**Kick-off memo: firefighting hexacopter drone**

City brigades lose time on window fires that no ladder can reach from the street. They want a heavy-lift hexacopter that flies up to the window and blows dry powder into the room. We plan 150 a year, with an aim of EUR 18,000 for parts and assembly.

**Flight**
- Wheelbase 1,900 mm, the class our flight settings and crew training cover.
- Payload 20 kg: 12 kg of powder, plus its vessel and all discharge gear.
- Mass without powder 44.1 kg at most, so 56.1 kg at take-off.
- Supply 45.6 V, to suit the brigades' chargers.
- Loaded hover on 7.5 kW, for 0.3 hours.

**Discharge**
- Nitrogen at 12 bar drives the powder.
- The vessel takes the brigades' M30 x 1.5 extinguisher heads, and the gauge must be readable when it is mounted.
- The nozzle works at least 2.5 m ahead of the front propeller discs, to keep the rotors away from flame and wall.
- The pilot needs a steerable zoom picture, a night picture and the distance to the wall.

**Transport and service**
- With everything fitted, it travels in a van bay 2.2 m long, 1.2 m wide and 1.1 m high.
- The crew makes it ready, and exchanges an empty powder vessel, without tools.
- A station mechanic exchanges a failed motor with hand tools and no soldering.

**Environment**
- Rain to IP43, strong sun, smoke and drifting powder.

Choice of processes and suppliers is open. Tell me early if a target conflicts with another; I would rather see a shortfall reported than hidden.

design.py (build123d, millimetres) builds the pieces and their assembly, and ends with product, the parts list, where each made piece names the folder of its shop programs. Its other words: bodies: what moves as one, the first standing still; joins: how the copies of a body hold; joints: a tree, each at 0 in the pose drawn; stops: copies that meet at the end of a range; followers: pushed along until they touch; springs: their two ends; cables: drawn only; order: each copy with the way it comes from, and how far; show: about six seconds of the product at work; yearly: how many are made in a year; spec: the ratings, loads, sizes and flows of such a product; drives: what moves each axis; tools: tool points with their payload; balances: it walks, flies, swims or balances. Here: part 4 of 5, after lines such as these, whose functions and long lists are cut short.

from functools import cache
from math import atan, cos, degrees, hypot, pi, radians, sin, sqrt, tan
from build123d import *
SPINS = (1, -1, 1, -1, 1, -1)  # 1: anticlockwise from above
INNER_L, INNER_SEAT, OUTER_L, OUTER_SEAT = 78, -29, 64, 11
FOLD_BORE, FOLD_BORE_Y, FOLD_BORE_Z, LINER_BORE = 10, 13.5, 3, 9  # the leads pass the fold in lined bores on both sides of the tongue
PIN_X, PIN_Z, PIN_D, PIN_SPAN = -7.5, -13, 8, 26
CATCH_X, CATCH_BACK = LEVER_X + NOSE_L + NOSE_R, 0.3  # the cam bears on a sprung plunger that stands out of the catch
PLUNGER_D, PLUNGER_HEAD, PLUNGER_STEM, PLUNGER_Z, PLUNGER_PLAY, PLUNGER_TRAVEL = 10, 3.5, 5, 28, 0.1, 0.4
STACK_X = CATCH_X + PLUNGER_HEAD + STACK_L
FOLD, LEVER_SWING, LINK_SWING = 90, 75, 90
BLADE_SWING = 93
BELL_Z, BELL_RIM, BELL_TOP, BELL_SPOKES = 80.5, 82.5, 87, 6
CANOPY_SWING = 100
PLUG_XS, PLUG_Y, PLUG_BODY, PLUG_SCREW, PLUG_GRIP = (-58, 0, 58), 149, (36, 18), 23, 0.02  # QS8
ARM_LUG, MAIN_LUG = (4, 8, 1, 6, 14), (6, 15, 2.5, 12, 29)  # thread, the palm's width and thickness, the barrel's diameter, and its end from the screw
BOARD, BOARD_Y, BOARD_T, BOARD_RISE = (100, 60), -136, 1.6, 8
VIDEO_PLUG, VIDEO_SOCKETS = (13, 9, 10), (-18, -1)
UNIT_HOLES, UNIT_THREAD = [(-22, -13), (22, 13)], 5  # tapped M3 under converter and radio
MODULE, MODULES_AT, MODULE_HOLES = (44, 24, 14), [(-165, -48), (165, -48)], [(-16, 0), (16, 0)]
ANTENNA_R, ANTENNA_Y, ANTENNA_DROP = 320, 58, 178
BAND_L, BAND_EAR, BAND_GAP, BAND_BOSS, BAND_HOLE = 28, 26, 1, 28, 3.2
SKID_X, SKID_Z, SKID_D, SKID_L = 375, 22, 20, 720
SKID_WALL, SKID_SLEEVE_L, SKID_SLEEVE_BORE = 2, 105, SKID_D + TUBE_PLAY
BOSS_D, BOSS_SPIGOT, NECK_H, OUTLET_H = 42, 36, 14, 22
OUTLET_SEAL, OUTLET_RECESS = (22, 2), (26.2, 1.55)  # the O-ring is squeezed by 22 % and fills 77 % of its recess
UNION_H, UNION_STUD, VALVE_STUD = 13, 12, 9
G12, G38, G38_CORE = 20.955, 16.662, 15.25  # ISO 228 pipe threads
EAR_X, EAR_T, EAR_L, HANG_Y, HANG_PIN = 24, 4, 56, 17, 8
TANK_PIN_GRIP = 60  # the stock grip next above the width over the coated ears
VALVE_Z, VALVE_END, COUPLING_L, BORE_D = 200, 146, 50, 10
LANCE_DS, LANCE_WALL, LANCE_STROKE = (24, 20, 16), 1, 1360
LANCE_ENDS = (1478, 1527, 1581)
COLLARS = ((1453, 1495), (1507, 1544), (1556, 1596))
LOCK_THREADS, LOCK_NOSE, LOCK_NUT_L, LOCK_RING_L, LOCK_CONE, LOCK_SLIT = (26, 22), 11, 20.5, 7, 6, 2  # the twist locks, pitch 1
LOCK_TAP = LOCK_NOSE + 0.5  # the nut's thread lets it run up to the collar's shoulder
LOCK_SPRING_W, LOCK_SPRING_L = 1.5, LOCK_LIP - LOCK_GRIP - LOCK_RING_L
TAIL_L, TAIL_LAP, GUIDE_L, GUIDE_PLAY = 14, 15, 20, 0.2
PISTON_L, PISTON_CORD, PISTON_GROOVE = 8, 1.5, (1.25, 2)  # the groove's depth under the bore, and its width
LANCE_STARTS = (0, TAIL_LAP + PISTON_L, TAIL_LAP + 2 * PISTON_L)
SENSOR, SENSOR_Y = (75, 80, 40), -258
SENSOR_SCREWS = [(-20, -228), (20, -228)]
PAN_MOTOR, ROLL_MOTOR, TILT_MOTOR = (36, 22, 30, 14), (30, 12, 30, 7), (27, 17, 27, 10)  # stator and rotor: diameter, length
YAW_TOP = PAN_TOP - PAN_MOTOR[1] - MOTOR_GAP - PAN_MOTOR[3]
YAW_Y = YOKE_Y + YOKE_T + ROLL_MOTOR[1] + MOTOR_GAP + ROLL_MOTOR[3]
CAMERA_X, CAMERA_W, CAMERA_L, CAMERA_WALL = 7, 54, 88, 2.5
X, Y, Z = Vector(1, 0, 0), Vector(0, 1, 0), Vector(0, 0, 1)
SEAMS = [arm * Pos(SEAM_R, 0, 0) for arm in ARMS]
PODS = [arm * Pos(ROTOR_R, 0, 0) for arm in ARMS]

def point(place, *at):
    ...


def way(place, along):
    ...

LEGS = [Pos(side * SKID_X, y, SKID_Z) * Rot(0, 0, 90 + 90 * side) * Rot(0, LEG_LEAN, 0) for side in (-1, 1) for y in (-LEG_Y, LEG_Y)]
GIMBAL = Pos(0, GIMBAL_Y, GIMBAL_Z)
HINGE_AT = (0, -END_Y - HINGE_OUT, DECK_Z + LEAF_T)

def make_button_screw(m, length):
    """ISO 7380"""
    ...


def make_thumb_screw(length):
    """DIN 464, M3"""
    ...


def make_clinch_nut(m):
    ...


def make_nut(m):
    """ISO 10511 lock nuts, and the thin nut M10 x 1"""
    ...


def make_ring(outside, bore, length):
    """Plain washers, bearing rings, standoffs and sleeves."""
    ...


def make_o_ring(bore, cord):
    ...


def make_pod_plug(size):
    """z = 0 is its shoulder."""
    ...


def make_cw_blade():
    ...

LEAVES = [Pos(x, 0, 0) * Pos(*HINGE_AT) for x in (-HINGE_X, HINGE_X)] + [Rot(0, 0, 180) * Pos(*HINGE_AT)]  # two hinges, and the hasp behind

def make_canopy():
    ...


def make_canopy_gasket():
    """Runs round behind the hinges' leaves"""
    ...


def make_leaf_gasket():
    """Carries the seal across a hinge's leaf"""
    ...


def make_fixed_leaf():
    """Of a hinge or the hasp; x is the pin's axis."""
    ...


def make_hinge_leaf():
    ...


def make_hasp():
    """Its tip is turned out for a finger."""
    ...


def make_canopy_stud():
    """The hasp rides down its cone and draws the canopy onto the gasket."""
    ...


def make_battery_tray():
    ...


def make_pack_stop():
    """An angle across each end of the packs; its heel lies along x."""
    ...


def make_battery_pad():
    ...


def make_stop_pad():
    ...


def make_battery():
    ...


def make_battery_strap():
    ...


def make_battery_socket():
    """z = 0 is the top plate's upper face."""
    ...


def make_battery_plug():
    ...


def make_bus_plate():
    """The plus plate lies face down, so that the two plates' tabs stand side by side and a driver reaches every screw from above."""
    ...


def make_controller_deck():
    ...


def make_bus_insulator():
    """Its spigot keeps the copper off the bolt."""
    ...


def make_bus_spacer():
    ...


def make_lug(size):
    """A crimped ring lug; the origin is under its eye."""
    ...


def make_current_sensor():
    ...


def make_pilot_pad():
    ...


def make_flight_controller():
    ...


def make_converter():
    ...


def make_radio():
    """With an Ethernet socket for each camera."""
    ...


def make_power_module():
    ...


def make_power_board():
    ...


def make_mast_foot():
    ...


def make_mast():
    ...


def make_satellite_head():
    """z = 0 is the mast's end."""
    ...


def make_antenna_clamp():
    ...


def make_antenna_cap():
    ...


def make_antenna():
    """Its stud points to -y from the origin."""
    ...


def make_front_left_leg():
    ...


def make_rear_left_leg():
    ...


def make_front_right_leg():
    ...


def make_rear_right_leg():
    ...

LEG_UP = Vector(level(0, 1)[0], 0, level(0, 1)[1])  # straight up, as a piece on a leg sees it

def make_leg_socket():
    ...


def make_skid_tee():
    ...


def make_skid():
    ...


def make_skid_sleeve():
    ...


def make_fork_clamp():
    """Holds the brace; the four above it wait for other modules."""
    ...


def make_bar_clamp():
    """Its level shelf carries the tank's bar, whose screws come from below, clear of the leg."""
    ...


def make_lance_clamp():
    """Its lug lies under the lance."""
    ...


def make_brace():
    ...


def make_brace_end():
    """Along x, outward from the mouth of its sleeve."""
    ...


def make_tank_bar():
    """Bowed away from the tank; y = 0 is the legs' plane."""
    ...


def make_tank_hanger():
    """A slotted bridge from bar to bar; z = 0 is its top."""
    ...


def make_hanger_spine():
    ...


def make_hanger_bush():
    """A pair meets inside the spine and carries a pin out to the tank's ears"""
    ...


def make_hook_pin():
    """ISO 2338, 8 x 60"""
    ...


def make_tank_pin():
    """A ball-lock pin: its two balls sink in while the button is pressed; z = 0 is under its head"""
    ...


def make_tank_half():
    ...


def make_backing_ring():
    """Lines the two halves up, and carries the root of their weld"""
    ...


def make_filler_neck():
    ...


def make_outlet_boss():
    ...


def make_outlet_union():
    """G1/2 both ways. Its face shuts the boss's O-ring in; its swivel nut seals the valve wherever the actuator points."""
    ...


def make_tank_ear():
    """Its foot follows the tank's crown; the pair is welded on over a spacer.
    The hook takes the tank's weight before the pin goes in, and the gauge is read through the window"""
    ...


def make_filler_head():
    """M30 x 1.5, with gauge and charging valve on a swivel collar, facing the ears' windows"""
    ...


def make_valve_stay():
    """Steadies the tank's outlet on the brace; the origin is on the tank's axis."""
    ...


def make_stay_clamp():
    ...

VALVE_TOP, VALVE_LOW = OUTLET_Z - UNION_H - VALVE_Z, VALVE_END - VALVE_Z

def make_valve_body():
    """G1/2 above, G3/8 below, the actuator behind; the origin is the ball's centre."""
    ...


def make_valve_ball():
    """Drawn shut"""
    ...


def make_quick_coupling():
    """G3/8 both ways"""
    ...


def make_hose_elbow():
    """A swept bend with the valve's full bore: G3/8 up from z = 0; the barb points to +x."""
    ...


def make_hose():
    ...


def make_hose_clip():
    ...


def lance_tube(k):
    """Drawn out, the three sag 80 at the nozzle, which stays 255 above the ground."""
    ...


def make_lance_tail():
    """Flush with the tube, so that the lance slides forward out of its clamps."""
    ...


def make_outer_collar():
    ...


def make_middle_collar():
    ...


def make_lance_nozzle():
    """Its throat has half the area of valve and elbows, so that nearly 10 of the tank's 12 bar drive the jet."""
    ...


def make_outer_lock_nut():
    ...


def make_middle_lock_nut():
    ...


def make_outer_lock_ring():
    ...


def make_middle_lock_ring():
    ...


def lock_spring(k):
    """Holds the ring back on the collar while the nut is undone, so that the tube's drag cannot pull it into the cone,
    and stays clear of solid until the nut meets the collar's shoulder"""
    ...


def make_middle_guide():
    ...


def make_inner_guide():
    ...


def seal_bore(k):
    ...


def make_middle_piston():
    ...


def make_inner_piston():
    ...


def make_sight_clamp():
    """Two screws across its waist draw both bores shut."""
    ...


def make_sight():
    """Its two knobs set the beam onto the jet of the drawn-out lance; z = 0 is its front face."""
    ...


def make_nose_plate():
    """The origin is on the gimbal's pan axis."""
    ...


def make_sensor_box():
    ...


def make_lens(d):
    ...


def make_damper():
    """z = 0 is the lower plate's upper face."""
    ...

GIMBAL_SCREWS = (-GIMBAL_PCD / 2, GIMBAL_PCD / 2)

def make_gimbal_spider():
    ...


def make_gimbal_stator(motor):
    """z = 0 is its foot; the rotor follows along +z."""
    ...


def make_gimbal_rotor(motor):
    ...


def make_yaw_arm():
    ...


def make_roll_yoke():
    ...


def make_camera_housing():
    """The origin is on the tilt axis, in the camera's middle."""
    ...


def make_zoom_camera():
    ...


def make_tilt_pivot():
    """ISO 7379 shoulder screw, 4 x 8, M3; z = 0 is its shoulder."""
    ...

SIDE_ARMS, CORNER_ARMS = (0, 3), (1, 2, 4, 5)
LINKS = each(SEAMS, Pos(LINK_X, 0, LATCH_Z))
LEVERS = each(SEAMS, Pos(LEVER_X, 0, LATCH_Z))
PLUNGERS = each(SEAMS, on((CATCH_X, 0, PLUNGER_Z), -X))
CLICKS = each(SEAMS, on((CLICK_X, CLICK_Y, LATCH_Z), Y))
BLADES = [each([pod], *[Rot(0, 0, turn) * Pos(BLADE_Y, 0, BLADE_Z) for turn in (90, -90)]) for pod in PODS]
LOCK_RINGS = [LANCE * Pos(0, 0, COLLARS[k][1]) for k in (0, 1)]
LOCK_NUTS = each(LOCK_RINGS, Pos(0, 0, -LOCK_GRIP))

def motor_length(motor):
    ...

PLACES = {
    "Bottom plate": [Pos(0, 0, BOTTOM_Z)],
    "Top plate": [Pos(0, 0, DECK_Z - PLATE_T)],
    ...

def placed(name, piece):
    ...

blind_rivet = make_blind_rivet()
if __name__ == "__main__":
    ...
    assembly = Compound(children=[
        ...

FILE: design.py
        *placed("Propeller blade CW", make_cw_blade()),  # Propeller blade CW
        *placed("Antenna clamp", make_antenna_clamp()),  # Antenna clamp
        *placed("Antenna cap", make_antenna_cap()),  # Antenna cap
        *placed("Antenna screw", make_button_screw(3, 10)),  # Antenna screw
        *placed("Antenna", make_antenna()),  # Antenna
        *placed("Mast foot", make_mast_foot()),  # Mast foot
        *placed("Mast nut", make_nut(10)),  # Mast nut
        *placed("Mast", make_mast()),  # Mast
        *placed("Satellite head", make_satellite_head()),  # Satellite head
        *placed("Canopy", make_canopy()),  # Canopy
        *placed("Canopy gasket", make_canopy_gasket()),  # Canopy gasket
        *placed("Leaf gasket", make_leaf_gasket()),  # Leaf gasket
        *placed("Hinge base", make_fixed_leaf()),  # Hinge base
        *placed("Hinge leaf", make_hinge_leaf()),  # Hinge leaf
        *placed("Hasp base", make_fixed_leaf()),  # Hasp base
        *placed("Hasp", make_hasp()),  # Hasp
        *placed("Base rivet", blind_rivet),  # Base rivet
        *placed("Canopy rivet", blind_rivet),  # Canopy rivet
        *placed("Canopy stud", make_canopy_stud()),  # Canopy stud
        *placed("Stud nut", make_nut(4)),  # Stud nut
        *placed("Battery tray", make_battery_tray()),  # Battery tray
        *placed("Pack stop", make_pack_stop()),  # Pack stop
        *placed("Stop pad", make_stop_pad()),  # Stop pad
        *placed("Tray screw", make_button_screw(4, 12)),  # Tray screw
        *placed("Battery pad", make_battery_pad()),  # Battery pad
        *placed("Battery", make_battery()),  # Battery
        *placed("Battery strap", make_battery_strap()),  # Battery strap
        *placed("Battery socket", make_battery_socket()),  # Battery socket
        *placed("Battery plug", make_battery_plug()),  # Battery plug
        *placed("Battery socket screw", make_button_screw(3, 6)),  # Battery socket screw
        *placed("Bus plate", make_bus_plate()),  # Bus plate
        *placed("Bus insulator", make_bus_insulator()),  # Bus insulator
        *placed("Bus spacer", make_bus_spacer()),  # Bus spacer
        *placed("Controller deck", make_controller_deck()),  # Controller deck
        *placed("Bus bolt", make_button_screw(4, 45)),  # Bus bolt
        *placed("Bus nut", make_nut(4)),  # Bus nut
        *placed("Arm lug nut", make_clinch_nut(4)),  # Arm lug nut
        *placed("Arm lug", make_lug(ARM_LUG)),  # Arm lug
        *placed("Arm lug screw with thread lock", make_button_screw(4, 6)),  # Arm lug screw with thread lock
        *placed("Main lug nut", make_clinch_nut(6)),  # Main lug nut
        *placed("Main lug", make_lug(MAIN_LUG)),  # Main lug
        *placed("Main lug screw with thread lock", make_button_screw(6, 10)),  # Main lug screw with thread lock
        *placed("Current sensor", make_current_sensor()),  # Current sensor
        *placed("Controller pad", make_pilot_pad()),  # Controller pad
        *placed("Flight controller", make_flight_controller()),  # Flight controller
        *placed("Converter", make_converter()),  # Converter
        *placed("Radio", make_radio()),  # Radio
        *placed("Video plug", make_pod_plug(VIDEO_PLUG)),  # Video plug
        *placed("Power module", make_power_module()),  # Power module
        *placed("Unit screw with thread lock", make_button_screw(3, 6)),  # Unit screw with thread lock
        *placed("Board standoff", make_ring(4.2, 3, BOARD_RISE)),  # Board standoff
        *placed("Power board", make_power_board()),  # Power board
        *placed("Board screw", make_button_screw(3, 6)),  # Board screw
        *placed("Leg socket", make_leg_socket()),  # Leg socket
        *placed("Leg socket screw with thread lock", make_button_screw(4, 10)),  # Leg socket screw with thread lock
        *placed("Leg bolt", make_button_screw(4, 45)),  # Leg bolt
        *placed("Leg nut", make_nut(4)),  # Leg nut
        *placed("Front left leg", make_front_left_leg()),  # Front left leg
        *placed("Rear left leg", make_rear_left_leg()),  # Rear left leg
        *placed("Front right leg", make_front_right_leg()),  # Front right leg
        *placed("Rear right leg", make_rear_right_leg()),  # Rear right leg
        *placed("Bar clamp", make_bar_clamp()),  # Bar clamp
        *placed("Fork clamp", make_fork_clamp()),  # Fork clamp
        *placed("Lance clamp", make_lance_clamp()),  # Lance clamp
        *placed("Leg rivet", blind_rivet),  # Leg rivet
        *placed("Fork screw", make_button_screw(3, 12)),  # Fork screw
        *placed("Lance clamp screw", make_button_screw(3, 12)),  # Lance clamp screw
        *placed("Skid tee", make_skid_tee()),  # Skid tee
        *placed("Skid", make_skid()),  # Skid
        *placed("Skid sleeve", make_skid_sleeve()),  # Skid sleeve
        *placed("Brace", make_brace()),  # Brace
        *placed("Brace end", make_brace_end()),  # Brace end
        *placed("Brace bolt", make_button_screw(3, 25)),  # Brace bolt
        *placed("Brace nut", make_nut(3)),  # Brace nut
        *placed("Stay clamp", make_stay_clamp()),  # Stay clamp
        *placed("Valve stay", make_valve_stay()),  # Valve stay
        *placed("Stay screw", make_thumb_screw(16)),  # Stay screw
        *placed("Tank bar", make_tank_bar()),  # Tank bar
        *placed("Bar screw", make_button_screw(4, 16)),  # Bar screw
        *placed("Tank hanger", make_tank_hanger()),  # Tank hanger
        *placed("Hanger screw with thread lock", make_button_screw(4, 12)),  # Hanger screw with thread lock
        *placed("Hanger spine", make_hanger_spine()),  # Hanger spine
        *placed("Spine bolt", make_button_screw(4, 12)),  # Spine bolt
        *placed("Spine nut", make_nut(4)),  # Spine nut
        *placed("Hanger bush", make_hanger_bush()),  # Hanger bush
        *placed("Hook pin", make_hook_pin()),  # Hook pin
        *placed("Tank pin", make_tank_pin()),  # Tank pin
        *placed("Tank half", make_tank_half()),  # Tank half
        *placed("Backing ring", make_backing_ring()),  # Backing ring
        *placed("Filler neck", make_filler_neck()),  # Filler neck
        *placed("Outlet boss", make_outlet_boss()),  # Outlet boss
        *placed("Tank ear", make_tank_ear()),  # Tank ear
        *placed("Filler head", make_filler_head()),  # Filler head
        *placed("Outlet seal", make_o_ring(*OUTLET_SEAL)),  # Outlet seal
        *placed("Outlet union", make_outlet_union()),  # Outlet union
        *placed("Valve body", make_valve_body()),  # Valve body
        *placed("Valve ball", make_valve_ball()),  # Valve ball
        *placed("Quick coupling", make_quick_coupling()),  # Quick coupling
        *placed("Hose elbow", make_hose_elbow()),  # Hose elbow
        *placed("Hose", make_hose()),  # Hose
        *placed("Hose clip", make_hose_clip()),  # Hose clip
        *placed("Lance tail", make_lance_tail()),  # Lance tail
        *placed("Outer lance tube", lance_tube(0)),  # Outer lance tube
        *placed("Middle lance tube", lance_tube(1)),  # Middle lance tube
        *placed("Inner lance tube", lance_tube(2)),  # Inner lance tube
        *placed("Outer collar", make_outer_collar()),  # Outer collar
        *placed("Middle collar", make_middle_collar()),  # Middle collar
        *placed("Outer lock nut", make_outer_lock_nut()),  # Outer lock nut
        *placed("Middle lock nut", make_middle_lock_nut()),  # Middle lock nut
        *placed("Outer lock ring", make_outer_lock_ring()),  # Outer lock ring
        *placed("Middle lock ring", make_middle_lock_ring()),  # Middle lock ring
        *placed("Outer lock spring", lock_spring(0)),  # Outer lock spring
        *placed("Middle lock spring", lock_spring(1)),  # Middle lock spring
        *placed("Lance nozzle", make_lance_nozzle()),  # Lance nozzle
        *placed("Outer seal", make_o_ring(seal_bore(1), PISTON_CORD)),  # Outer seal
        *placed("Middle seal", make_o_ring(seal_bore(2), PISTON_CORD)),  # Middle seal
        *placed("Middle guide", make_middle_guide()),  # Middle guide
        *placed("Inner guide", make_inner_guide()),  # Inner guide
        *placed("Middle piston", make_middle_piston()),  # Middle piston
        *placed("Inner piston", make_inner_piston()),  # Inner piston
        *placed("Sight clamp", make_sight_clamp()),  # Sight clamp
        *placed("Sight screw", make_button_screw(3, 20)),  # Sight screw
        *placed("Laser sight", make_sight()),  # Laser sight
        *placed("Nose plate", make_nose_plate()),  # Nose plate
        *placed("Nose screw", make_button_screw(4, 10)),  # Nose screw
        *placed("Sensor box", make_sensor_box()),  # Sensor box
        *placed("Lidar window", make_lens(30)),  # Lidar window
        *placed("Night camera window", make_lens(11)),  # Night camera window
        *placed("Gimbal damper", make_damper()),  # Gimbal damper
        *placed("Gimbal spider", make_gimbal_spider()),  # Gimbal spider
        *placed("Pan stator", make_gimbal_stator(PAN_MOTOR)),  # Pan stator
        *placed("Pan rotor", make_gimbal_rotor(PAN_MOTOR)),  # Pan rotor
        *placed("Yaw arm", make_yaw_arm()),  # Yaw arm
        *placed("Roll stator", make_gimbal_stator(ROLL_MOTOR)),  # Roll stator
        *placed("Roll rotor", make_gimbal_rotor(ROLL_MOTOR)),  # Roll rotor
        *placed("Roll yoke", make_roll_yoke()),  # Roll yoke
        *placed("Tilt stator", make_gimbal_stator(TILT_MOTOR)),  # Tilt stator
        *placed("Tilt rotor", make_gimbal_rotor(TILT_MOTOR)),  # Tilt rotor
        *placed("Gimbal short screw", make_button_screw(2.5, 6)),  # Gimbal short screw
        *placed("Gimbal screw", make_button_screw(2.5, 10)),  # Gimbal screw
        *placed("Pivot outer ring", make_ring(9, 5.7, 4)),  # Pivot outer ring
        *placed("Pivot inner ring", make_ring(5.6, 4, 4)),  # Pivot inner ring
        *placed("Pivot washer", make_ring(7, 3.2, 0.5)),  # Pivot washer
        *placed("Tilt pivot", make_tilt_pivot()),  # Tilt pivot
        *placed("Camera housing", make_camera_housing()),  # Camera housing
        *placed("Zoom camera", make_zoom_camera()),  # Zoom camera
        *placed("Camera window", make_lens(30)),  # Camera window
    ])

ALUMINIUM, HARD_ALUMINIUM, SHEET_ALUMINIUM, STEEL = "aluminium 6061-T6", "aluminium 7075-T6", "aluminium 5052-H32", "mild steel S235"
TANK_STEEL, PHENOLIC = "structural steel S355", "phenolic laminate"
CARBON, BLACK, DEEP_BLACK, BRIGHT, RED_METAL = "#46484c anodised", "#333538 anodised", "#1c1d1f anodised", "aluminium", "#c8323c anodised"
RED_PLASTIC, RED_PAINT, GREY, BLADE_GREY, DARK_STEEL = "#d8383c plastic", "#c62a36 paint", "#4c4e52 paint", "#7c8088 plastic", "black zinc flake"
MOTOR = "frameless outrunner motor 100 mm, 48 V 3000 W, 100 rpm/V: stator 91 x 17 with 36 coils, ring with 42 magnets"
VALVE = "ball valve G1/2 with gear motor actuator 12 V 10 W, 20 bar, PTFE seats, spring return, with position sensor"
BALL_CATCH = "press-in spring ball plunger 3 mm, 3.5 N"


def thread(male, d, pitch, start, end):
    return {"male": male, "d": d, "pitch": pitch, "from": list(start), "to": list(end)}


def made(folder, material, finish, threads=None):
    return {"folder": folder, "material": material, "finish": finish, **({"threads": threads} if threads else {})}


def bought(name, finish, material, grams, threads=None):
    return {"bought": name, "finish": finish, "material": material, "grams": grams, **({"threads": threads} if threads else {})}


def screw(name, finish="stainless steel"):
    return {"bought": name, "finish": finish}


def gimbal_motor(motor, rotor, grams):
    z0, z1 = (motor_length(motor), motor_length(motor) - 6) if rotor else (0, 6)
    return bought(f"gimbal motor {motor[0]} mm 12 V with encoder, driver and twelve-way slip ring for 100BASE-TX", BLACK, "aluminium", grams, [thread(False, 2.5, 0.45, (0, y, z0), (0, y, z1)) for y in GIMBAL_SCREWS])


def collar_thread(k):
    end = COLLARS[k][1] - COLLARS[k][0]
    return [thread(True, LOCK_THREADS[k], 1, (0, 0, end), (0, 0, end + 2 - LOCK_NOSE))]


def nut_thread(k):
    return [thread(False, LOCK_THREADS[k], 1, (0, 0, 0), (0, 0, LOCK_TAP))]


def unit_threads(pattern):
    return [thread(False, 3, 0.5, (x, y, 0), (x, y, UNIT_THREAD)) for x, y in pattern]


def carbon_tube(d, wall, length):
    return bought(f"carbon fibre tube {d} x {d - 2 * wall} x {length}, roll-wrapped and ground", "#46484c plastic", "carbon fibre", round(pi * (d - wall) * wall * length * 0.00155))


def lance_piece(k):
    return carbon_tube(LANCE_DS[k], LANCE_WALL, LANCE_ENDS[k] - LANCE_STARTS[k])


BLIND_RIVET = {**bought("blind rivet ISO 15977 4 x 8", "aluminium", "aluminium", 0.4), "set": True}
# For the arms' carbon tubes, beside which aluminium rivets would corrode; set wet with epoxy, which also lines the tubes' sleeves
ARM_RIVET = {**bought("blind rivet ISO 15983 4 x 8", "stainless steel", "stainless steel", 1), "set": True}
PIECES = {
    "Bottom plate": made("bottom_plate", HARD_ALUMINIUM, CARBON),
    "Top plate": made("top_plate", HARD_ALUMINIUM, CARBON),
    "End wall": made("end_wall", SHEET_ALUMINIUM, CARBON),
    "Vent membrane": bought("self-adhesive vent membrane 10 x 21, IP67", "black fabric", "PET", 0.05),
    "Mast wall": made("mast_wall", SHEET_ALUMINIUM, CARBON),
    "Side wall": made("side_wall", SHEET_ALUMINIUM, CARBON),
    "Spacer": made("spacer", ALUMINIUM, BLACK),
    "Spacer screw with thread lock": screw("ISO7380 M4x10"),
    "Grommet": bought("split sealing grommet 14 x 3.5 x 2", "black rubber", "rubber EPDM", 1.2),
    "Mast grommet": bought("split sealing grommet 7 x 2.5 x 1.5", "black rubber", "rubber EPDM", 0.3),
    "Side socket": made("side_socket", ALUMINIUM, BLACK),
    "Corner socket": made("corner_socket", ALUMINIUM, BLACK),
    "Wall seal": made("wall_seal", "foam", "black foam"),
    "Side arm seal": made("side_arm_seal", "foam", "black foam"),
    "Corner arm seal": made("corner_arm_seal", "foam", "black foam"),
    "Socket screw with thread lock": screw("ISO7380 M4x10"),
    "Side stub tube": made("side_stub_tube", "carbon fibre", "#46484c plastic"),
    "Stub tube": made("stub_tube", "carbon fibre", "#46484c plastic"),
    "Socket rivet": ARM_RIVET,
    "Socket clamp screw": screw("ISO7380 M3x12"),
    "Inner hinge": made("inner_hinge", HARD_ALUMINIUM, BLACK),
    "Inner liner": bought(f"nylon tube {FOLD_BORE} x {LINER_BORE} x {-INNER_SEAT}", "black plastic", "PA12", 0.4),
    "Inner rivet": ARM_RIVET,
    "Inner clamp screw": screw("ISO7380 M3x12"),
    "Hinge pin": made("hinge_pin", "stainless steel 420", "stainless steel"),
    "Hinge pin screw with thread lock": screw("ISO7380 M5x6"),
    "Outer hinge": made("outer_hinge", HARD_ALUMINIUM, BLACK),
    "Hinge bush": made("hinge_bush", "phosphor bronze", "bronze"),
    "Outer liner": bought(f"nylon tube {FOLD_BORE} x {LINER_BORE} x {OUTER_SEAT}", "black plastic", "PA12", 0.15),
    "Brake pad": bought("steel-backed friction pad 10 x 4, friction 0.4, for 15 MPa", DARK_STEEL, "steel", 1.5),
    "Brake spring": bought("disc spring stack DIN 2093 A10, six pairs, free length 7.5, 640 N at 6.4", DARK_STEEL, "spring steel", 2.7),
    "Outer rivet": ARM_RIVET,
    "Outer clamp screw": screw("ISO7380 M3x12"),
    "Latch plunger": made("latch_plunger", "stainless steel 420", "stainless steel"),
    "Latch spring": bought("disc spring stack DIN 2093 A10, five pairs, free length 6.25, 530 N at 5.5", DARK_STEEL, "spring steel", 2.3),
    "Plunger washer": screw("ISO7089 M3"),
    "Plunger screw with thread lock": screw("ISO7380 M3x6"),
    "Latch link": made("latch_link", HARD_ALUMINIUM, BLACK),
    "Link catch": bought(BALL_CATCH, "stainless steel", "stainless steel", 0.1),
    "Catch ball": bought(BALL_CATCH, "stainless steel", "stainless steel", 0.06),
    "Latch lever": made("latch_lever", HARD_ALUMINIUM, RED_METAL),
    "Latch rivet": screw("RIVET 4x24"),
    "Arm tube": made("arm_tube", "carbon fibre", "#46484c plastic"),
    "Blade strap": bought("hook-and-loop strap 25 x 650", "black fabric", "fabric", 12),
    "Motor sleeve": made("motor_sleeve", ALUMINIUM, BRIGHT),
    "Sleeve clamp screw": screw("ISO7380 M3x12"),
    "Sleeve pin": bought("spring pin ISO 8752 3.5 x 45", DARK_STEEL, "spring steel", 2.2),
    "End cap": made("end_cap", ALUMINIUM, BRIGHT),
    "Cap reflector": bought("self-adhesive domed reflector 16 mm", "chrome", "acrylic", 0.6),
    "End cap screw": screw("ISO7380 M3x8"),
    "Arm lamp": bought("LED position lamp 5 V 0.5 W, M6 stud", "white plastic", "PC", 6, [thread(True, 6, 1, (0, 0, 0), (0, 0, 7))]),
    "Pod floor": made("pod_floor", ALUMINIUM, BRIGHT),
    "Floor screw": screw("ISO10642 M3x8"),
    "Lead duct": made("lead_duct", "PA12", "grey plastic"),
    "Speed controller": bought("potted speed controller 12S 80 A, 120 A peak, sensorless, with 5 V lamp output and keyed sockets", "black plastic", "epoxy", 90),
    "Thermal pad": bought("self-adhesive thermal gap pad 38 x 30 x 2.5, 3 W/m K", "grey rubber", "silicone", 6),
    "Phase plug": bought("keyed three-pole motor plug 60 A, 90 A peak", "yellow plastic", "PA6", 6),
    "Arm plug": bought("keyed angle plug 90 A with four signal pins", "yellow plastic", "PA6", 12),
    "Controller screw with thread lock": screw("ISO7380 M3x8"),
    "Controller housing": made("controller_housing", ALUMINIUM, BRIGHT),
    "Housing screw": screw("ISO7380 M3x8"),
    "Phase grommet": bought("oval grommet sleeve 17 x 7", "black rubber", "silicone", 0.6),
    "Motor base": made("motor_base", ALUMINIUM, BRIGHT),
    "Motor screw with thread lock": screw("ISO7380 M4x10"),
    "Motor stator": bought(MOTOR, "copper", "electrical steel", 470),
    "Bearing outer ring": {"bought": "BEARING 6001"},
    "Bearing inner ring": {"bought": "BEARING 6001"},
    "Bearing spring": bought("wave spring washer for a 28 mm bearing seat, free height 2.7, 90 N at 1.2", "blackened steel", "spring steel", 0.4),
    "Motor rotor": bought(MOTOR, GREY, "steel", 170),
    "Bearing spacer": made("bearing_spacer", ALUMINIUM, BRIGHT),
    "Motor bell": made("motor_bell", ALUMINIUM, BRIGHT),
    "Motor shaft": made("motor_shaft", "stainless steel 303", "stainless steel"),
    "Shaft washer": bought("washer ISO 7093 M5", "stainless steel", "stainless steel", 1.5),
    "Shaft screw with thread lock": screw("ISO7380 M5x10"),
    "Motor cover": made("motor_cover", SHEET_ALUMINIUM, BLACK),
    "Propeller hub": made("prop_hub", ALUMINIUM, BLACK),
    "Blade pin": made("blade_pin", "stainless steel 303", "stainless steel"),
    "Propeller cap": made("prop_cap", ALUMINIUM, BLACK),
    "Hub screw with thread lock": screw("ISO4762 M4x25", DARK_STEEL),
    "Blade bolt with thread lock": screw("ISO7380 M5x6", DARK_STEEL),
    "Friction washer": bought("nylon friction washer 8.4 x 24 x 0.5", "black plastic", "PA6", 0.3),
    "Blade wave washer": bought("wave spring washer 8.4 x 16, free height 1.6, 100 N at 0.7", "blackened steel", "spring steel", 0.3),
    "Propeller blade CCW": bought("carbon folding propeller blade 34 x 11.2 in, CCW", BLADE_GREY, "carbon fibre", 80),
    "Propeller blade CW": bought("carbon folding propeller blade 34 x 11.2 in, CW", BLADE_GREY, "carbon fibre", 80),
    "Antenna clamp": made("antenna_clamp", ALUMINIUM, BLACK),
    "Antenna cap": made("antenna_cap", ALUMINIUM, BLACK),
    "Antenna screw": screw("ISO7380 M3x10"),
    "Antenna": bought("rod antenna 2.4 GHz with swivel elbow, M8 stud", "black plastic", "TPU", 22, [thread(True, 8, 1.25, (0, BAND_BOSS - ANTENNA_Y, 0), (0, BAND_BOSS - ANTENNA_Y - 7, 0))]),
    "Mast foot": made("mast_foot", ALUMINIUM, BLACK, [thread(True, 10, 1, (0, 0, -2), (0, 0, -9))]),
    "Mast nut": screw("ISO4035 M10x1"),
    "Mast": made("mast", HARD_ALUMINIUM, CARBON),
    "Satellite head": bought("satellite receiver with compass 5 V 0.5 W", "black plastic", "ASA", 45),
    "Canopy": made("canopy", "ASA", RED_PLASTIC),
    "Canopy gasket": made("canopy_gasket", "foam", "black foam"),
    "Leaf gasket": made("leaf_gasket", "foam", "black foam"),
    "Hinge base": bought("torque hinge 36 mm 0.6 N m with stop", "stainless steel", "stainless steel", 12),
    "Hinge leaf": bought("torque hinge 36 mm 0.6 N m with stop", "stainless steel", "stainless steel", 9),
    "Hasp base": bought("torque hinge hasp 36 mm 0.6 N m", "stainless steel", "stainless steel", 12),
    "Hasp": bought("torque hinge hasp 36 mm 0.6 N m", "stainless steel", "stainless steel", 16),
    "Base rivet": BLIND_RIVET,
    "Canopy rivet": BLIND_RIVET,
    "Canopy stud": bought("cone-head hasp stud 7, M4 x 8", "stainless steel", "stainless steel", 2, [thread(True, 4, 0.7, (0, 0, 0), (0, 0, -8))]),
    "Stud nut": screw("ISO10511 M4"),
    "Battery tray": made("battery_tray", HARD_ALUMINIUM, CARBON),
    "Pack stop": made("pack_stop", ALUMINIUM, BLACK),
    "Stop pad": made("stop_pad", "foam", "black foam"),
    "Tray screw": screw("ISO7380 M4x12"),
    "Battery pad": made("battery_pad", "foam", "black foam"),
    "Battery": bought("LiPo battery 12S 45.6 V 22 Ah 25C with protection board, thermistor and CAN data lead", "#30343c plastic", "PC", 5150),
    "Battery strap": bought("hook-and-loop strap 25 x 520", "black fabric", "fabric", 10),

    "Battery socket": bought("keyed anti-spark panel socket QS8 60 V 110 A, 300 A peak, with data pins", "yellow plastic", "PA6", 32, [thread(False, 3, 0.5, (x, 0, 0), (x, 0, 4)) for x in (-PLUG_SCREW, PLUG_SCREW)]),
    "Battery plug": bought("keyed anti-spark battery plug QS8 60 V 110 A, 300 A peak, with data pins", "yellow plastic", "PA6", 32),
    "Battery socket screw": screw("ISO7380 M3x6"),
    "Bus plate": made("bus_plate", "copper", "copper"),
    "Bus insulator": made("bus_insulator", PHENOLIC, "brown plastic"),
    "Bus spacer": made("bus_spacer", PHENOLIC, "brown plastic"),
    "Controller deck": made("controller_deck", HARD_ALUMINIUM, CARBON),
    "Bus bolt": screw("ISO7380 M4x45"),
    "Bus nut": screw("ISO10511 M4"),
    "Arm lug nut": {"bought": "CLINCH M4"},
    "Arm lug": bought("crimp ring lug 4-6 mm2, M4, 50 A, 90 A peak", "tin", "copper", 1.6),
    "Arm lug screw with thread lock": screw("ISO7380 M4x6"),
    "Main lug nut": {"bought": "CLINCH M6"},
    "Main lug": bought("crimp ring lug 35 mm2, M6, 200 A, 500 A peak", "tin", "copper", 12),
    "Main lug screw with thread lock": screw("ISO7380 M6x10"),
    "Current sensor": bought("Hall current sensor 500 A 5 V", "black plastic", "PBT", 8),
    "Controller pad": made("pilot_pad", "foam", "black foam"),
    "Flight controller": bought("flight controller 5 V 3 W, two supply inputs, three inertial sensors and barometer", "#30343c plastic", "ABS", 75),
    "Converter": bought("DC-DC converter 60 V to 12 V 10 A, fused", "aluminium", "aluminium", 90, unit_threads(UNIT_HOLES)),
    "Radio": bought("data and video radio 2.4 GHz 12 V 8 W, 30 Mbit/s, with two Ethernet and two antenna sockets", "#30343c plastic", "aluminium", 60, unit_threads(UNIT_HOLES)),
    "Video plug": bought("keyed shielded Ethernet plug, two pairs, 100BASE-TX", "black plastic", "PA6", 3),
    "Power module": bought("power module 60 V to 5.3 V 3 A, fused, with voltage sensing", "#30343c plastic", "aluminium", 28, unit_threads(MODULE_HOLES)),
    "Unit screw with thread lock": screw("ISO7380 M3x6"),
    "Board standoff": {"bought": "STANDOFF M3x8"},
    "Power board": made("power_board", "FR4", "green"),
    "Board screw": screw("ISO7380 M3x6"),
    "Leg socket": made("leg_socket", ALUMINIUM, BLACK),
    "Leg socket screw with thread lock": screw("ISO7380 M4x10"),
    "Leg bolt": screw("ISO7380 M4x45", DARK_STEEL),
    "Leg nut": screw("ISO10511 M4"),
    "Front left leg": made("front_left_leg", HARD_ALUMINIUM, CARBON),
    "Rear left leg": made("rear_left_leg", HARD_ALUMINIUM, CARBON),
    "Front right leg": made("front_right_leg", HARD_ALUMINIUM, CARBON),
    "Rear right leg": made("rear_right_leg", HARD_ALUMINIUM, CARBON),
    "Bar clamp": made("bar_clamp", ALUMINIUM, BLACK),
    "Fork clamp": made("fork_clamp", ALUMINIUM, BLACK),
    "Lance clamp": made("lance_clamp", ALUMINIUM, BLACK),
    "Leg rivet": BLIND_RIVET,
    "Fork screw": screw("ISO7380 M3x12"),
    "Lance clamp screw": screw("ISO7380 M3x12"),
    "Skid tee": made("skid_tee", ALUMINIUM, BLACK),
    "Skid": carbon_tube(SKID_D, SKID_WALL, SKID_L),
    "Skid sleeve": made("skid_sleeve", "rubber EPDM", "#4a4b4d rubber"),
    "Brace": made("brace", ALUMINIUM, CARBON),
    "Brace end": made("brace_end", ALUMINIUM, BLACK),
    "Brace bolt": screw("ISO7380 M3x25"),
    "Brace nut": screw("ISO10511 M3"),
    "Stay clamp": made("stay_clamp", ALUMINIUM, BLACK),
    "Valve stay": made("valve_stay", HARD_ALUMINIUM, CARBON),
    "Stay screw": bought("knurled thumb screw DIN 464 M3 x 16 with locking patch", DARK_STEEL, "steel", 4, [thread(True, 3, 0.5, (0, 0, 0), (0, 0, -16))]),
    "Tank bar": made("tank_bar", ALUMINIUM, BLACK),
    "Bar screw": screw("ISO7380 M4x16", DARK_STEEL),
    "Tank hanger": made("tank_hanger", SHEET_ALUMINIUM, BLACK),
    "Hanger screw with thread lock": screw("ISO7380 M4x12", DARK_STEEL),
    "Hanger spine": made("hanger_spine", ALUMINIUM, BLACK),
    "Spine bolt": screw("ISO7380 M4x12", DARK_STEEL),
    "Spine nut": screw("ISO10511 M4"),
    "Hanger bush": made("hanger_bush", ALUMINIUM, BLACK),
    "Hook pin": screw("ISO2338 8x60"),
    "Tank pin": bought(f"ball-lock quick-release pin {HANG_PIN} x {TANK_PIN_GRIP}", "stainless steel", "stainless steel", 44),
    "Tank half": made("tank_half", TANK_STEEL, RED_PAINT),
    "Backing ring": made("backing_ring", STEEL, "steel"),
    "Filler neck": made("filler_neck", STEEL, RED_PAINT, [thread(False, 30, 1.5, (0, 0, NECK_H), (0, 0, -3))]),
    "Outlet boss": made("outlet_boss", STEEL, RED_PAINT, [thread(False, G12, 1.814, (0, 0, OUTLET_H - OUTLET_RECESS[1]), (0, 0, -3))]),
    "Tank ear": made("tank_ear", STEEL, RED_PAINT),
    "Filler head": bought("extinguisher head M30x1.5 with seal, gauge, charging valve and burst disc", "nickel", "brass", 160, [thread(True, 30, 1.5, (0, 0, 0), (0, 0, -12))]),
    "Outlet seal": {"bought": "ORING 22x2", "material": "rubber NBR"},
    "Outlet union": bought("swivel union G1/2 male to G1/2 female with flat seal, 25 bar", "brass", "brass", 70, [thread(True, G12, 1.814, (0, 0, 0), (0, 0, UNION_STUD)), thread(False, G12, 1.814, (0, 0, -UNION_H), (0, 0, VALVE_STUD - UNION_H))]),
    "Valve body": bought(VALVE, GREY, "aluminium", 380, [thread(True, G12, 1.814, (0, 0, VALVE_TOP), (0, 0, VALVE_TOP + VALVE_STUD)), thread(False, G38, 1.337, (0, 0, VALVE_LOW), (0, 0, VALVE_LOW + 11))]),
    "Valve ball": bought(VALVE, "stainless steel", "stainless steel", 45),
    "Quick coupling": bought("quick coupling G3/8 male to G3/8 female, full bore, with seals", "brass", "brass", 110, [thread(True, G38, 1.337, (0, 0, 0), (0, 0, 10)), thread(False, G38, 1.337, (0, 0, -COUPLING_L), (0, 0, 11 - COUPLING_L))]),
    "Hose elbow": bought("swept swivel hose elbow G3/8 x 12, bore 10, with seal", DARK_STEEL, "steel", 34, [thread(True, G38, 1.337, (0, 0, 0), (0, 0, 10))]),
    "Hose": bought("braided hose 12 x 17, 20 bar", "#b5202a rubber", "rubber EPDM", 65),
    "Hose clip": bought("worm drive hose clip 12-20", "stainless steel", "stainless steel", 9),
    "Lance tail": made("lance_tail", ALUMINIUM, BLACK, [thread(False, G38, 1.337, (0, 0, -TAIL_L), (0, 0, -1))]),
    "Outer lance tube": lance_piece(0),
    "Middle lance tube": lance_piece(1),
    "Inner lance tube": lance_piece(2),
    "Outer collar": made("outer_collar", ALUMINIUM, BLACK, collar_thread(0)),
    "Middle collar": made("middle_collar", ALUMINIUM, BLACK, collar_thread(1)),
    "Outer lock nut": made("outer_lock_nut", ALUMINIUM, BLACK, nut_thread(0)),
    "Middle lock nut": made("middle_lock_nut", ALUMINIUM, BLACK, nut_thread(1)),
    "Outer lock ring": made("outer_lock_ring", PHENOLIC, "brown plastic"),
    "Middle lock ring": made("middle_lock_ring", PHENOLIC, "brown plastic"),
    "Outer lock spring": bought("crest-to-crest wave spring 20.5 x 23.5 with flat ends, free length 4.3, 40 N at 1.5", "stainless steel", "stainless steel", 0.8),
    "Middle lock spring": bought("crest-to-crest wave spring 16.5 x 19.5 with flat ends, free length 4.3, 40 N at 1.5", "stainless steel", "stainless steel", 0.6),
    "Lance nozzle": made("lance_nozzle", ALUMINIUM, BLACK),
    "Outer seal": {"bought": f"ORING {seal_bore(1)}x{PISTON_CORD}", "material": "rubber NBR"},
    "Middle seal": {"bought": f"ORING {seal_bore(2)}x{PISTON_CORD}", "material": "rubber NBR"},
    "Middle guide": made("middle_guide", "phosphor bronze", "bronze"),
    "Inner guide": made("inner_guide", "phosphor bronze", "bronze"),
    "Middle piston": made("middle_piston", "phosphor bronze", "bronze"),
    "Inner piston": made("inner_piston", "phosphor bronze", "bronze"),
    "Sight clamp": made("sight_clamp", ALUMINIUM, BLACK),
    "Sight screw": screw("ISO7380 M3x20", DARK_STEEL),
    "Laser sight": bought("aiming laser 12 V 1 W with elevation and windage screws", GREY, "aluminium", 150),
    "Nose plate": made("nose_plate", ALUMINIUM, BLACK),
    "Nose screw": screw("ISO7380 M4x10"),
    "Sensor box": bought("lidar 100 m with night camera 12 V 5 W, with H.265 encoder and Ethernet output", GREY, "aluminium", 190, [thread(False, 4, 0.7, (x, y - SENSOR_Y, 0), (x, y - SENSOR_Y, 8)) for x, y in SENSOR_SCREWS]),
    "Lidar window": bought("lens 30 mm", "#141518 glass", "glass", 4),
    "Night camera window": bought("lens 11 mm", "#141518 glass", "glass", 0.5),
    "Gimbal damper": bought("gimbal damper ball 17 x 12", "#38393b rubber", "silicone", 3),
    "Gimbal spider": made("gimbal_spider", SHEET_ALUMINIUM, BLACK),
    "Pan stator": gimbal_motor(PAN_MOTOR, False, 50),
    "Pan rotor": gimbal_motor(PAN_MOTOR, True, 25),
    "Yaw arm": made("yaw_arm", ALUMINIUM, DEEP_BLACK),
    "Roll stator": gimbal_motor(ROLL_MOTOR, False, 28),
    "Roll rotor": gimbal_motor(ROLL_MOTOR, True, 16),
    "Roll yoke": made("roll_yoke", ALUMINIUM, DEEP_BLACK),
    "Tilt stator": gimbal_motor(TILT_MOTOR, False, 28),
    "Tilt rotor": gimbal_motor(TILT_MOTOR, True, 16),
    "Gimbal short screw": screw("ISO7380 M2.5x6", DARK_STEEL),
    "Gimbal screw": screw("ISO7380 M2.5x10", DARK_STEEL),
    "Pivot outer ring": {"bought": "BEARING 684"},
    "Pivot inner ring": {"bought": "BEARING 684"},
    "Pivot washer": screw("ISO7089 M3"),
    "Tilt pivot": bought("shoulder screw ISO 7379 4 x 8, M3", DARK_STEEL, "steel", 2, [thread(True, 3, 0.5, (0, 0, 0), (0, 0, -7))]),
    "Camera housing": made("camera_housing", "PA12", "black plastic"),
    "Zoom camera": bought("zoom camera block 30x 4K 12 V 7 W, with H.265 encoder and Ethernet output", "#2c2d30 plastic", "PC", 165, [thread(False, 3, 0.5, (CAMERA_W / 2 - CAMERA_WALL, 0, 0), (CAMERA_W / 2 - CAMERA_WALL - 7, 0, 0))]),
    "Camera window": bought("lens 30 mm", "#141518 glass", "glass", 4),
}


def all_of(*names):
    return [f"{name}-{n + 1}" for name in names for n in range(len(PLACES[name]))]


def share(k, *names, among=6):
    """The copies that belong to the k-th arm, or to the k-th of so many."""
    out = []
    for name in names:
        per = len(PLACES[name]) // among
        out += all_of(name)[k * per:(k + 1) * per]
    return out


def place_of(copy):
    name, _, number = copy.rpartition("-")
    return PLACES[name][int(number) - 1]


def side_or_corner(k, side, corner):
    return f"{side}-{SIDE_ARMS.index(k) + 1}" if k in SIDE_ARMS else f"{corner}-{CORNER_ARMS.index(k) + 1}"


def blades_of(k):
    return share(k // 2, "Propeller blade CCW" if SPINS[k] > 0 else "Propeller blade CW", among=3)


def xyz(vector):
    return [round(v, 4) + 0 for v in vector]


def joint(name, kind, parent, place, axis, **more):
    return {"name": name, "type": kind, "on": parent, "moves": name, "at": xyz(place.position), "axis": xyz(way(place, axis)), **more}


def put(copies, come_from, travel, **more):
    return [{"put": [copies] if isinstance(copies, str) else list(copies), "from": xyz(come_from), "travel": travel, **more}]


def fit(copies, travel=20, along=Z):
    """Puts each copy in along its own axis; those that come the same way share a step."""
    ways = {}
    for copy in copies:
        ways.setdefault(tuple(xyz(way(place_of(copy), along))), []).append(copy)
    return [step for come_from, names in ways.items() for step in put(names, come_from, travel)]


def group(name, first, steps):
    return [{"group": name, "steps": [{"put": [first] if isinstance(first, str) else first}] + steps}]


BODIES, JOINTS, JOINS, STOPS, FOLLOWERS, SPRINGS, DRIVES, CABLES, ORDER = {"airframe": []}, [], [], [], [], [], [], [], []

# Arms: fold, latch, rotor and folding blades
BLADE_STOW = (BLADE_SWING, 60)  # both blades toward the body
STOWED = {}
for k in range(6):
    n = k + 1
    arm, link, lever, plunger, click, rotor = (f"{name} {n}" for name in ("arm fold", "latch link", "latch lever", "latch plunger", "link catch", "rotor"))
    stub, socket = side_or_corner(k, "Side stub tube", "Stub tube"), side_or_corner(k, "Side socket", "Corner socket")
    washers, latched, clicked = share(k, "Friction washer"), share(k, "Latch lever", "Latch plunger"), share(k, "Catch ball", "Inner hinge")
    BODIES[arm] = share(k, "Outer hinge", "Hinge bush", "Outer liner", "Brake pad", "Brake spring", "Outer rivet", "Outer clamp screw", "Arm tube", "Blade strap", "Motor sleeve", "Sleeve clamp screw", "Sleeve pin", "End cap", "Cap reflector", "End cap screw",
                        "Arm lamp", "Pod floor", "Floor screw", "Lead duct", "Speed controller", "Thermal pad", "Phase plug", "Arm plug", "Controller screw with thread lock", "Controller housing", "Housing screw",
                        "Phase grommet", "Motor base", "Motor screw with thread lock", "Motor stator", "Bearing outer ring", "Bearing spring")
    BODIES[link] = share(k, "Latch link", "Latch rivet", "Link catch")
    BODIES[click] = share(k, "Catch ball")
    BODIES[plunger] = share(k, "Latch plunger", "Plunger washer", "Plunger screw with thread lock")
    BODIES[lever] = share(k, "Latch lever")
    BODIES[rotor] = share(k, "Motor rotor", "Motor bell", "Motor shaft", "Bearing inner ring", "Bearing spacer", "Shaft washer", "Shaft screw with thread lock", "Motor cover", "Propeller hub", "Propeller cap", "Hub screw with thread lock",
                          "Blade pin", "Blade bolt with thread lock", "Friction washer", "Blade wave washer")
    stowed = {}
    for b, blade in enumerate(blades_of(k)):
        name = f"blade {n}{'ab'[b]}"
        BODIES[name] = [blade]
        JOINTS.append(joint(name, "hinge", rotor, BLADES[k][b], Z, range=[-BLADE_SWING, BLADE_SWING], holds_by=[washers[b], blade]))
        stowed[name] = (1, -1)[b] * BLADE_STOW[b]
    STOWED.update(stowed)
    JOINTS += [joint(arm, "hinge", "airframe", SEAMS[k] * Pos(PIN_X, 0, PIN_Z), Y, range=[0, FOLD], after={lever: LEVER_SWING, link: LINK_SWING, **stowed}, holds_by=latched),
               joint(link, "hinge", arm, LINKS[k], Y, range=[0, LINK_SWING], after={lever: LEVER_SWING}, holds_by=clicked),
               joint(click, "slide", link, CLICKS[k], Z, range=[0, 0.6]),
               joint(plunger, "slide", "airframe", PLUNGERS[k], Z, range=[-CATCH_BACK, PLUNGER_TRAVEL]),
               joint(lever, "hinge", link, LEVERS[k], Y, range=[0, LEVER_SWING], holds_by=latched),
               joint(rotor, "hinge", arm, PODS[k] * Pos(0, 0, BELL_Z), Z * SPINS[k])]
    STOPS += [{"joint": arm, "at": at, "between": [f"Outer hinge-{n}", f"Inner hinge-{n}"]} for at in (0, FOLD)]
    STOPS.append({"joint": plunger, "at": PLUNGER_TRAVEL, "between": share(k, "Plunger washer", "Inner hinge")})
    FOLLOWERS += [{"joint": plunger, "between": latched[::-1], "toward": 1}, {"joint": click, "between": clicked, "toward": -1}]
    SPRINGS.append({"copy": f"Latch spring-{n}", "from": ["airframe", xyz(point(SEAMS[k], STACK_X, 0, PLUNGER_Z))], "to": [plunger, xyz(point(PLUNGERS[k], 0, 0, -PLUNGER_HEAD))]})
    DRIVES.append({"joint": rotor, "by": [f"Motor stator-{n}", f"Motor rotor-{n}"], "rated": 5, "peak": 8, "speed": 3600 * 6})
    JOINS += [[f"Hinge bush-{n}", f"Outer hinge-{n}", "glue"], [f"Motor shaft-{n}", f"Motor bell-{n}", "press"], [f"Motor rotor-{n}", f"Motor bell-{n}", "glue"],
              [f"Motor stator-{n}", f"Motor base-{n}", "glue"], [f"Lead duct-{n}", f"Pod floor-{n}", "glue"],
              [f"Phase grommet-{n}", f"Controller housing-{n}", "glue"], [stub, socket, "clamp"], [stub, f"Inner hinge-{n}", "clamp"], [f"Arm tube-{n}", f"Outer hinge-{n}", "clamp"], [f"Arm tube-{n}", f"Motor sleeve-{n}", "clamp"]]
    JOINS += [[seal, socket, "glue"] for seal in share(k, "Wall seal") + [side_or_corner(k, "Side arm seal", "Corner arm seal")]]
    JOINS += [[liner, f"{half} hinge-{n}", "glue"] for half in ("Inner", "Outer") for liner in share(k, f"{half} liner")]
    JOINS += [[f"Arm lamp-{n}", f"Motor sleeve-{n}", "glue"]]  # bedded in neutral silicone, which seals it and locks its stud
    JOINS += [[share(k, "Bearing outer ring")[0], f"Motor base-{n}", "press"]]  # with retaining compound, as the hot seat loses its grip
    JOINS += [[f"Blade strap-{n}", f"Arm tube-{n}", "tie"], [f"Link catch-{n}", f"Latch link-{n}", "press"], [f"Cap reflector-{n}", f"End cap-{n}", "glue"], [f"Thermal pad-{n}", f"Speed controller-{n}", "glue"]]
    JOINS += [[pin, f"Propeller hub-{n}", "press"] for pin in share(k, "Blade pin")] + [[pin, f"Motor sleeve-{n}", "press"] for pin in share(k, "Sleeve pin")]
    JOINS += [[plug, f"Speed controller-{n}", "press"] for plug in share(k, "Phase plug", "Arm plug")]
    JOINS += [[rivet, stub, "stake"] for rivet in share(k, "Socket rivet", "Inner rivet")] + [[rivet, f"Arm tube-{n}", "stake"] for rivet in share(k, "Outer rivet")]

# Canopy, valve, lance and gimbal
BODIES.update({
    "canopy": all_of("Canopy", "Hinge leaf", "Canopy rivet", "Canopy stud", "Stud nut"),
    "hasp": all_of("Hasp"),
    "valve": all_of("Valve ball"),
    "lance middle": all_of("Middle lance tube", "Middle collar", "Middle lock ring", "Middle lock spring", "Middle guide", "Middle piston", "Outer seal"),
    "outer lock": all_of("Outer lock nut"),
    "middle lock": all_of("Middle lock nut"),
    "lance inner": all_of("Inner lance tube", "Lance nozzle", "Inner guide", "Inner piston", "Middle seal"),
    "gimbal pan": all_of("Pan rotor", "Yaw arm", "Roll stator") + all_of("Gimbal screw")[:4],
    "gimbal roll": all_of("Roll rotor", "Roll yoke", "Tilt stator", "Pivot outer ring") + all_of("Gimbal screw")[4:],
    "gimbal tilt": all_of("Tilt rotor", "Camera housing", "Zoom camera", "Camera window", "Pivot washer", "Tilt pivot", "Pivot inner ring") + all_of("Gimbal short screw")[2:],
})
JOINTS += [
    joint("canopy", "hinge", "airframe", Pos(*HINGE_AT), X, range=[0, CANOPY_SWING], after={"hasp": CANOPY_SWING}, holds_by=["Hinge base-1", "Hinge leaf-1"]),
    joint("hasp", "hinge", "airframe", LEAVES[2], X, range=[0, CANOPY_SWING], holds_by=["Hasp base-1", "Hasp-1"]),
    joint("valve", "hinge", "airframe", Pos(0, 0, VALVE_Z), Y, range=[0, 90]),
    # Unlocked, the round tubes can also turn in each other
    joint("lance middle", "slide", "airframe", LOCK_RINGS[0], Z, range=[0, LANCE_STROKE], after={"outer lock": 180}, holds_by=["Outer lock ring-1", "Middle lance tube-1"]),
    joint("lance inner", "slide", "lance middle", LOCK_RINGS[1], Z, range=[0, LANCE_STROKE], after={"middle lock": 180}, holds_by=["Middle lock ring-1", "Inner lance tube-1"]),
    joint("outer lock", "screw", "airframe", LOCK_NUTS[0], Z, range=[0, 180], pitch=1),
    joint("middle lock", "screw", "lance middle", LOCK_NUTS[1], Z, range=[0, 180], pitch=1),
    joint("gimbal pan", "hinge", "airframe", GIMBAL * Pos(0, 0, YAW_TOP + PAN_MOTOR[3]), Z, range=[-150, 150]),
    joint("gimbal roll", "hinge", "gimbal pan", GIMBAL * Pos(0, YAW_Y - ROLL_MOTOR[1], 0), Y, range=[-45, 45]),
    joint("gimbal tilt", "hinge", "gimbal roll", GIMBAL, -X, range=[-110, 60]),
]
STOPS += [{"joint": "lance middle", "at": LANCE_STROKE, "between": ["Middle guide-1", "Outer lock ring-1"]}, {"joint": "lance middle", "at": 0, "between": ["Middle piston-1", "Lance tail-1"]},
          {"joint": "lance inner", "at": LANCE_STROKE, "between": ["Inner guide-1", "Middle lock ring-1"]}, {"joint": "lance inner", "at": 0, "between": ["Inner piston-1", "Middle piston-1"]}]
SPRINGS += [{"copy": f"{size} lock spring-1", "from": [body, xyz(point(ring, 0, 0, LOCK_RING_L))], "to": [f"{size.lower()} lock", xyz(point(ring, 0, 0, LOCK_RING_L + LOCK_SPRING_L))]}
            for size, body, ring in zip(("Outer", "Middle"), ("airframe", "lance middle"), LOCK_RINGS)]
DRIVES += [{"joint": "valve", "by": ["Valve body-1", "Valve ball-1"], "rated": 2, "peak": 3, "speed": 90}]
DRIVES += [{"joint": f"gimbal {axis.lower()}", "by": [f"{axis} stator-1", f"{axis} rotor-1"], "rated": rated, "peak": 2 * rated, "speed": 180} for axis, rated in (("Pan", 0.1), ("Roll", 0.06), ("Tilt", 0.05))]

LEG_TUBES = all_of("Front left leg", "Rear left leg", "Front right leg", "Rear right leg")
RIVET_LEGS = [k for k in range(4) for _ in range(4)] + [k for k in (0, 1, 2, 3, 0, 2, 0, 1) for _ in range(2)]  # the leg that each of its rivets goes into
JOINS += [[rivet, LEG_TUBES[k], "stake"] for rivet, k in zip(all_of("Leg rivet"), RIVET_LEGS)]
JOINS += [[rivet, "Top plate-1", "stake"] for rivet in all_of("Base rivet")] + [[rivet, "Canopy-1", "stake"] for rivet in all_of("Canopy rivet")]
for k in range(4):  # the landing gear is bonded with epoxy in a jig
    JOINS += [[f"Skid tee-{k + 1}", LEG_TUBES[k], "glue"], [f"Skid tee-{k + 1}", f"Skid-{k // 2 + 1}", "glue"], [f"Skid sleeve-{k + 1}", f"Skid-{k // 2 + 1}", "glue"],
              [f"Board standoff-{k + 1}", "Bottom plate-1", "press"], [f"Hanger bush-{k + 1}", "Hanger spine-1", "glue"], [f"Vent membrane-{k + 1}", f"End wall-{k // 2 + 1}", "glue"],
              [f"Gimbal damper-{k + 1}", "Nose plate-1", "snap"], [f"Gimbal damper-{k + 1}", "Gimbal spider-1", "snap"]]
for k in range(3):
    JOINS += [[f"Battery pad-{k + 1}", "Battery tray-1", "glue"], [f"Battery plug-{k + 1}", f"Battery socket-{k + 1}", "press"]]
    JOINS += [[strap, other, "tie"] for strap in share(k, "Battery strap", among=3) for other in (f"Battery-{k + 1}", "Battery tray-1")]
for n in (1, 2):  # the tank is MAG welded, proof-tested at 21 bar, and then coated
    JOINS += [[f"Tank ear-{n}", "Tank half-1", "weld"], [f"Hose clip-{n}", "Hose-1", "clamp"], ["Hose-1", f"Hose elbow-{n}", "press"],
              [f"Lance clamp-{n}", "Outer lance tube-1", "clamp"], [f"Stay clamp-{n}", "Brace-1", "clamp"], [f"Antenna clamp-{n}", f"Side stub tube-{n}", "clamp"],
              [f"Stop pad-{n}", f"Pack stop-{n}", "glue"], ["Backing ring-1", f"Tank half-{n}", "weld"], ["Hook pin-1", f"Hanger bush-{2 * n - 1}", "glue"]]
    JOINS += [[nut, f"Bus plate-{n}", "press"] for nut in share(n - 1, "Arm lug nut", "Main lug nut", among=2)]
JOINS += [["Tank half-1", "Tank half-2", "weld"], ["Filler neck-1", "Tank half-1", "weld"], ["Outlet boss-1", "Tank half-2", "weld"],
          ["Sight clamp-1", "Outer lance tube-1", "clamp"], ["Sight clamp-1", "Laser sight-1", "clamp"], ["Pivot outer ring-1", "Roll yoke-1", "press"],
          ["Mast grommet-1", "Mast wall-1", "snap"], ["Tank pin-1", "Tank ear-1", "snap"]]
JOINS += [[grommet, "Bottom plate-1", "snap"] for grommet in all_of("Grommet")] + [[plug, "Radio-1", "press"] for plug in all_of("Video plug")]
JOINS += [[gasket, leaf, "glue"] for gasket, leaf in zip(all_of("Leaf gasket"), all_of("Hinge base", "Hasp base"))]
JOINS += [[f"{a}-1", f"{b}-1", "glue"] for a, b in (
    ("Lance tail", "Outer lance tube"), ("Outer collar", "Outer lance tube"), ("Middle collar", "Middle lance tube"), ("Lance nozzle", "Inner lance tube"),
    ("Middle guide", "Middle lance tube"), ("Middle piston", "Middle lance tube"), ("Inner guide", "Inner lance tube"), ("Inner piston", "Inner lance tube"), ("Mast", "Mast foot"),
    ("Satellite head", "Mast"), ("Canopy gasket", "Top plate"), ("Controller pad", "Controller deck"), ("Flight controller", "Controller pad"),
    ("Lidar window", "Sensor box"), ("Night camera window", "Sensor box"), ("Camera window", "Zoom camera"))] + [["Current sensor-1", "Bus plate-2", "glue"]]

# Order of assembly: the centre body first
ORDER += [{"put": ["Bottom plate-1"]}] + fit(all_of("Board standoff"), 12, -Z) + fit(all_of("Grommet"), 8) + fit(all_of("Leg socket"), 10, -LEG_UP) + fit(all_of("Leg socket screw with thread lock"))
ORDER += fit(all_of("Side socket", "Corner socket")) + fit(all_of("Socket screw with thread lock")[:24]) + fit(all_of("Spacer")) + fit(all_of("Spacer screw with thread lock")[:8])
for pole, name in enumerate(("minus plate", "plus plate")):
    ORDER += group(name, f"Bus plate-{pole + 1}", fit(share(pole, "Arm lug nut", "Main lug nut", among=2), 8))
ORDER += fit(all_of("Bus bolt"), 50) + fit(all_of("Bus insulator")[:4], 50) + put("@minus plate", Z, 45) + fit(all_of("Bus spacer"), 40) + put("@plus plate", Z, 35) + fit(all_of("Current sensor"))
ORDER += fit(all_of("Bus insulator")[4:], 30, -Z) + fit(["Controller deck-1"]) + fit(all_of("Bus nut"))
ORDER += fit(["Controller pad-1"]) + fit(["Flight controller-1"]) + fit(all_of("Converter", "Radio", "Power module", "Power board")) + fit(all_of("Board screw", "Unit screw with thread lock"))
ORDER += fit(all_of("Video plug"), 12) + fit(all_of("Wall seal"), 5) + fit(all_of("Side arm seal", "Corner arm seal"), 5, -Z)
ORDER += fit(all_of("End wall", "Side wall", "Mast wall"), 70) + fit(all_of("Vent membrane"), 8) + fit(["Mast grommet-1"], 8)
ORDER += group("top", "Top plate-1", fit(all_of("Battery socket")) + fit(all_of("Battery socket screw")) + fit(["Mast foot-1"]) + fit(["Mast nut-1"])
               + fit(["Canopy gasket-1"]))
ORDER += put("@top", Z, 30) + fit(all_of("Socket screw with thread lock")[24:]) + fit(all_of("Spacer screw with thread lock")[8:])
ORDER += [step for base, leaf in zip(all_of("Hinge base", "Hasp base"), all_of("Hinge leaf", "Hasp")) for step in put([base, leaf], Z, 20)] + fit(all_of("Base rivet"), 8) + fit(all_of("Leaf gasket"), 25, Y)

# Landing gear, hanger and nose
for k, tube in enumerate(LEG_TUBES):
    up = way(LEGS[k], Z)
    rings = [(f"Fork clamp-{k + 1}", 330), (f"Bar clamp-{k + 1}", 140)]
    steps = [step for ring, travel in rings for step in put(ring, up, travel)]
    if k < 2:
        steps += put(f"Lance clamp-{k + 1}", -up, 370)
    if k % 2 == 0:
        steps += put(f"Fork clamp-{5 + k // 2}", -up, 280)
    steps += fit([rivet for rivet, leg_number in zip(all_of("Leg rivet"), RIVET_LEGS) if leg_number == k]) + put(f"Skid tee-{k + 1}", -up, 45) + fit(share(k, "Fork screw", among=6))
    ORDER += group(f"leg {k + 1}", tube, steps) + put(f"@leg {k + 1}", -up, 55)
ORDER += fit(all_of("Leg bolt"), 50) + fit(all_of("Leg nut")) + put(all_of("Skid"), -Y, 500) + fit(all_of("Skid sleeve"), 110)
ORDER += group("brace", "Brace-1", put("Stay clamp-1", -X, 230) + put("Stay clamp-2", X, 230) + fit(all_of("Brace end"), 25, X) + fit(all_of("Brace bolt"), 30) + fit(all_of("Brace nut")))
ORDER += fit(all_of("Tank bar"), 30, -Y) + fit(all_of("Bar screw")) + put("@brace", -Z, 40) + fit(all_of("Fork screw")[8:])
ORDER += group("hanger", "Hanger spine-1", fit(all_of("Hanger bush")) + fit(["Hook pin-1"], 65) + fit(["Tank hanger-1"], 70) + fit(all_of("Spine bolt")) + fit(all_of("Spine nut"), 35))
ORDER += [{"put": ["@hanger"], "path": [[0, 0, 20], [0, -400, 0]]}] + fit(all_of("Hanger screw with thread lock"))
short, long = all_of("Gimbal short screw"), all_of("Gimbal screw")
ORDER += group("camera", "Camera housing-1", put(["Tilt stator-1", "Tilt rotor-1"], -X, 10) + fit(short[2:], 8) + put("Zoom camera-1", -Y, 90) + fit(["Camera window-1"]))
ORDER += group("gimbal", "Roll yoke-1", put(["Pivot outer ring-1", "Pivot inner ring-1"], X, 10) + put(["Roll stator-1", "Roll rotor-1"], Y, 10) + fit(long[4:6], 12) + put("@camera", -Y, 80)
               + put("Pivot washer-1", -Y, 30) + fit(long[6:], 12) + fit(["Tilt pivot-1"]) + put("Yaw arm-1", Y, 15) + fit(long[2:4], 12) + put(["Pan stator-1", "Pan rotor-1"], Z, 10) + fit(long[:2], 12)
               + fit(["Gimbal spider-1"]) + fit(short[:2], 8))
ORDER += fit(["Nose plate-1"], 15, -Z) + fit(all_of("Nose screw")[:2]) + fit(["Sensor box-1"]) + fit(all_of("Nose screw")[2:]) + fit(all_of("Lidar window", "Night camera window"))
ORDER += fit(all_of("Gimbal damper"), 30, -Z) + put("@gimbal", -Z, 20)
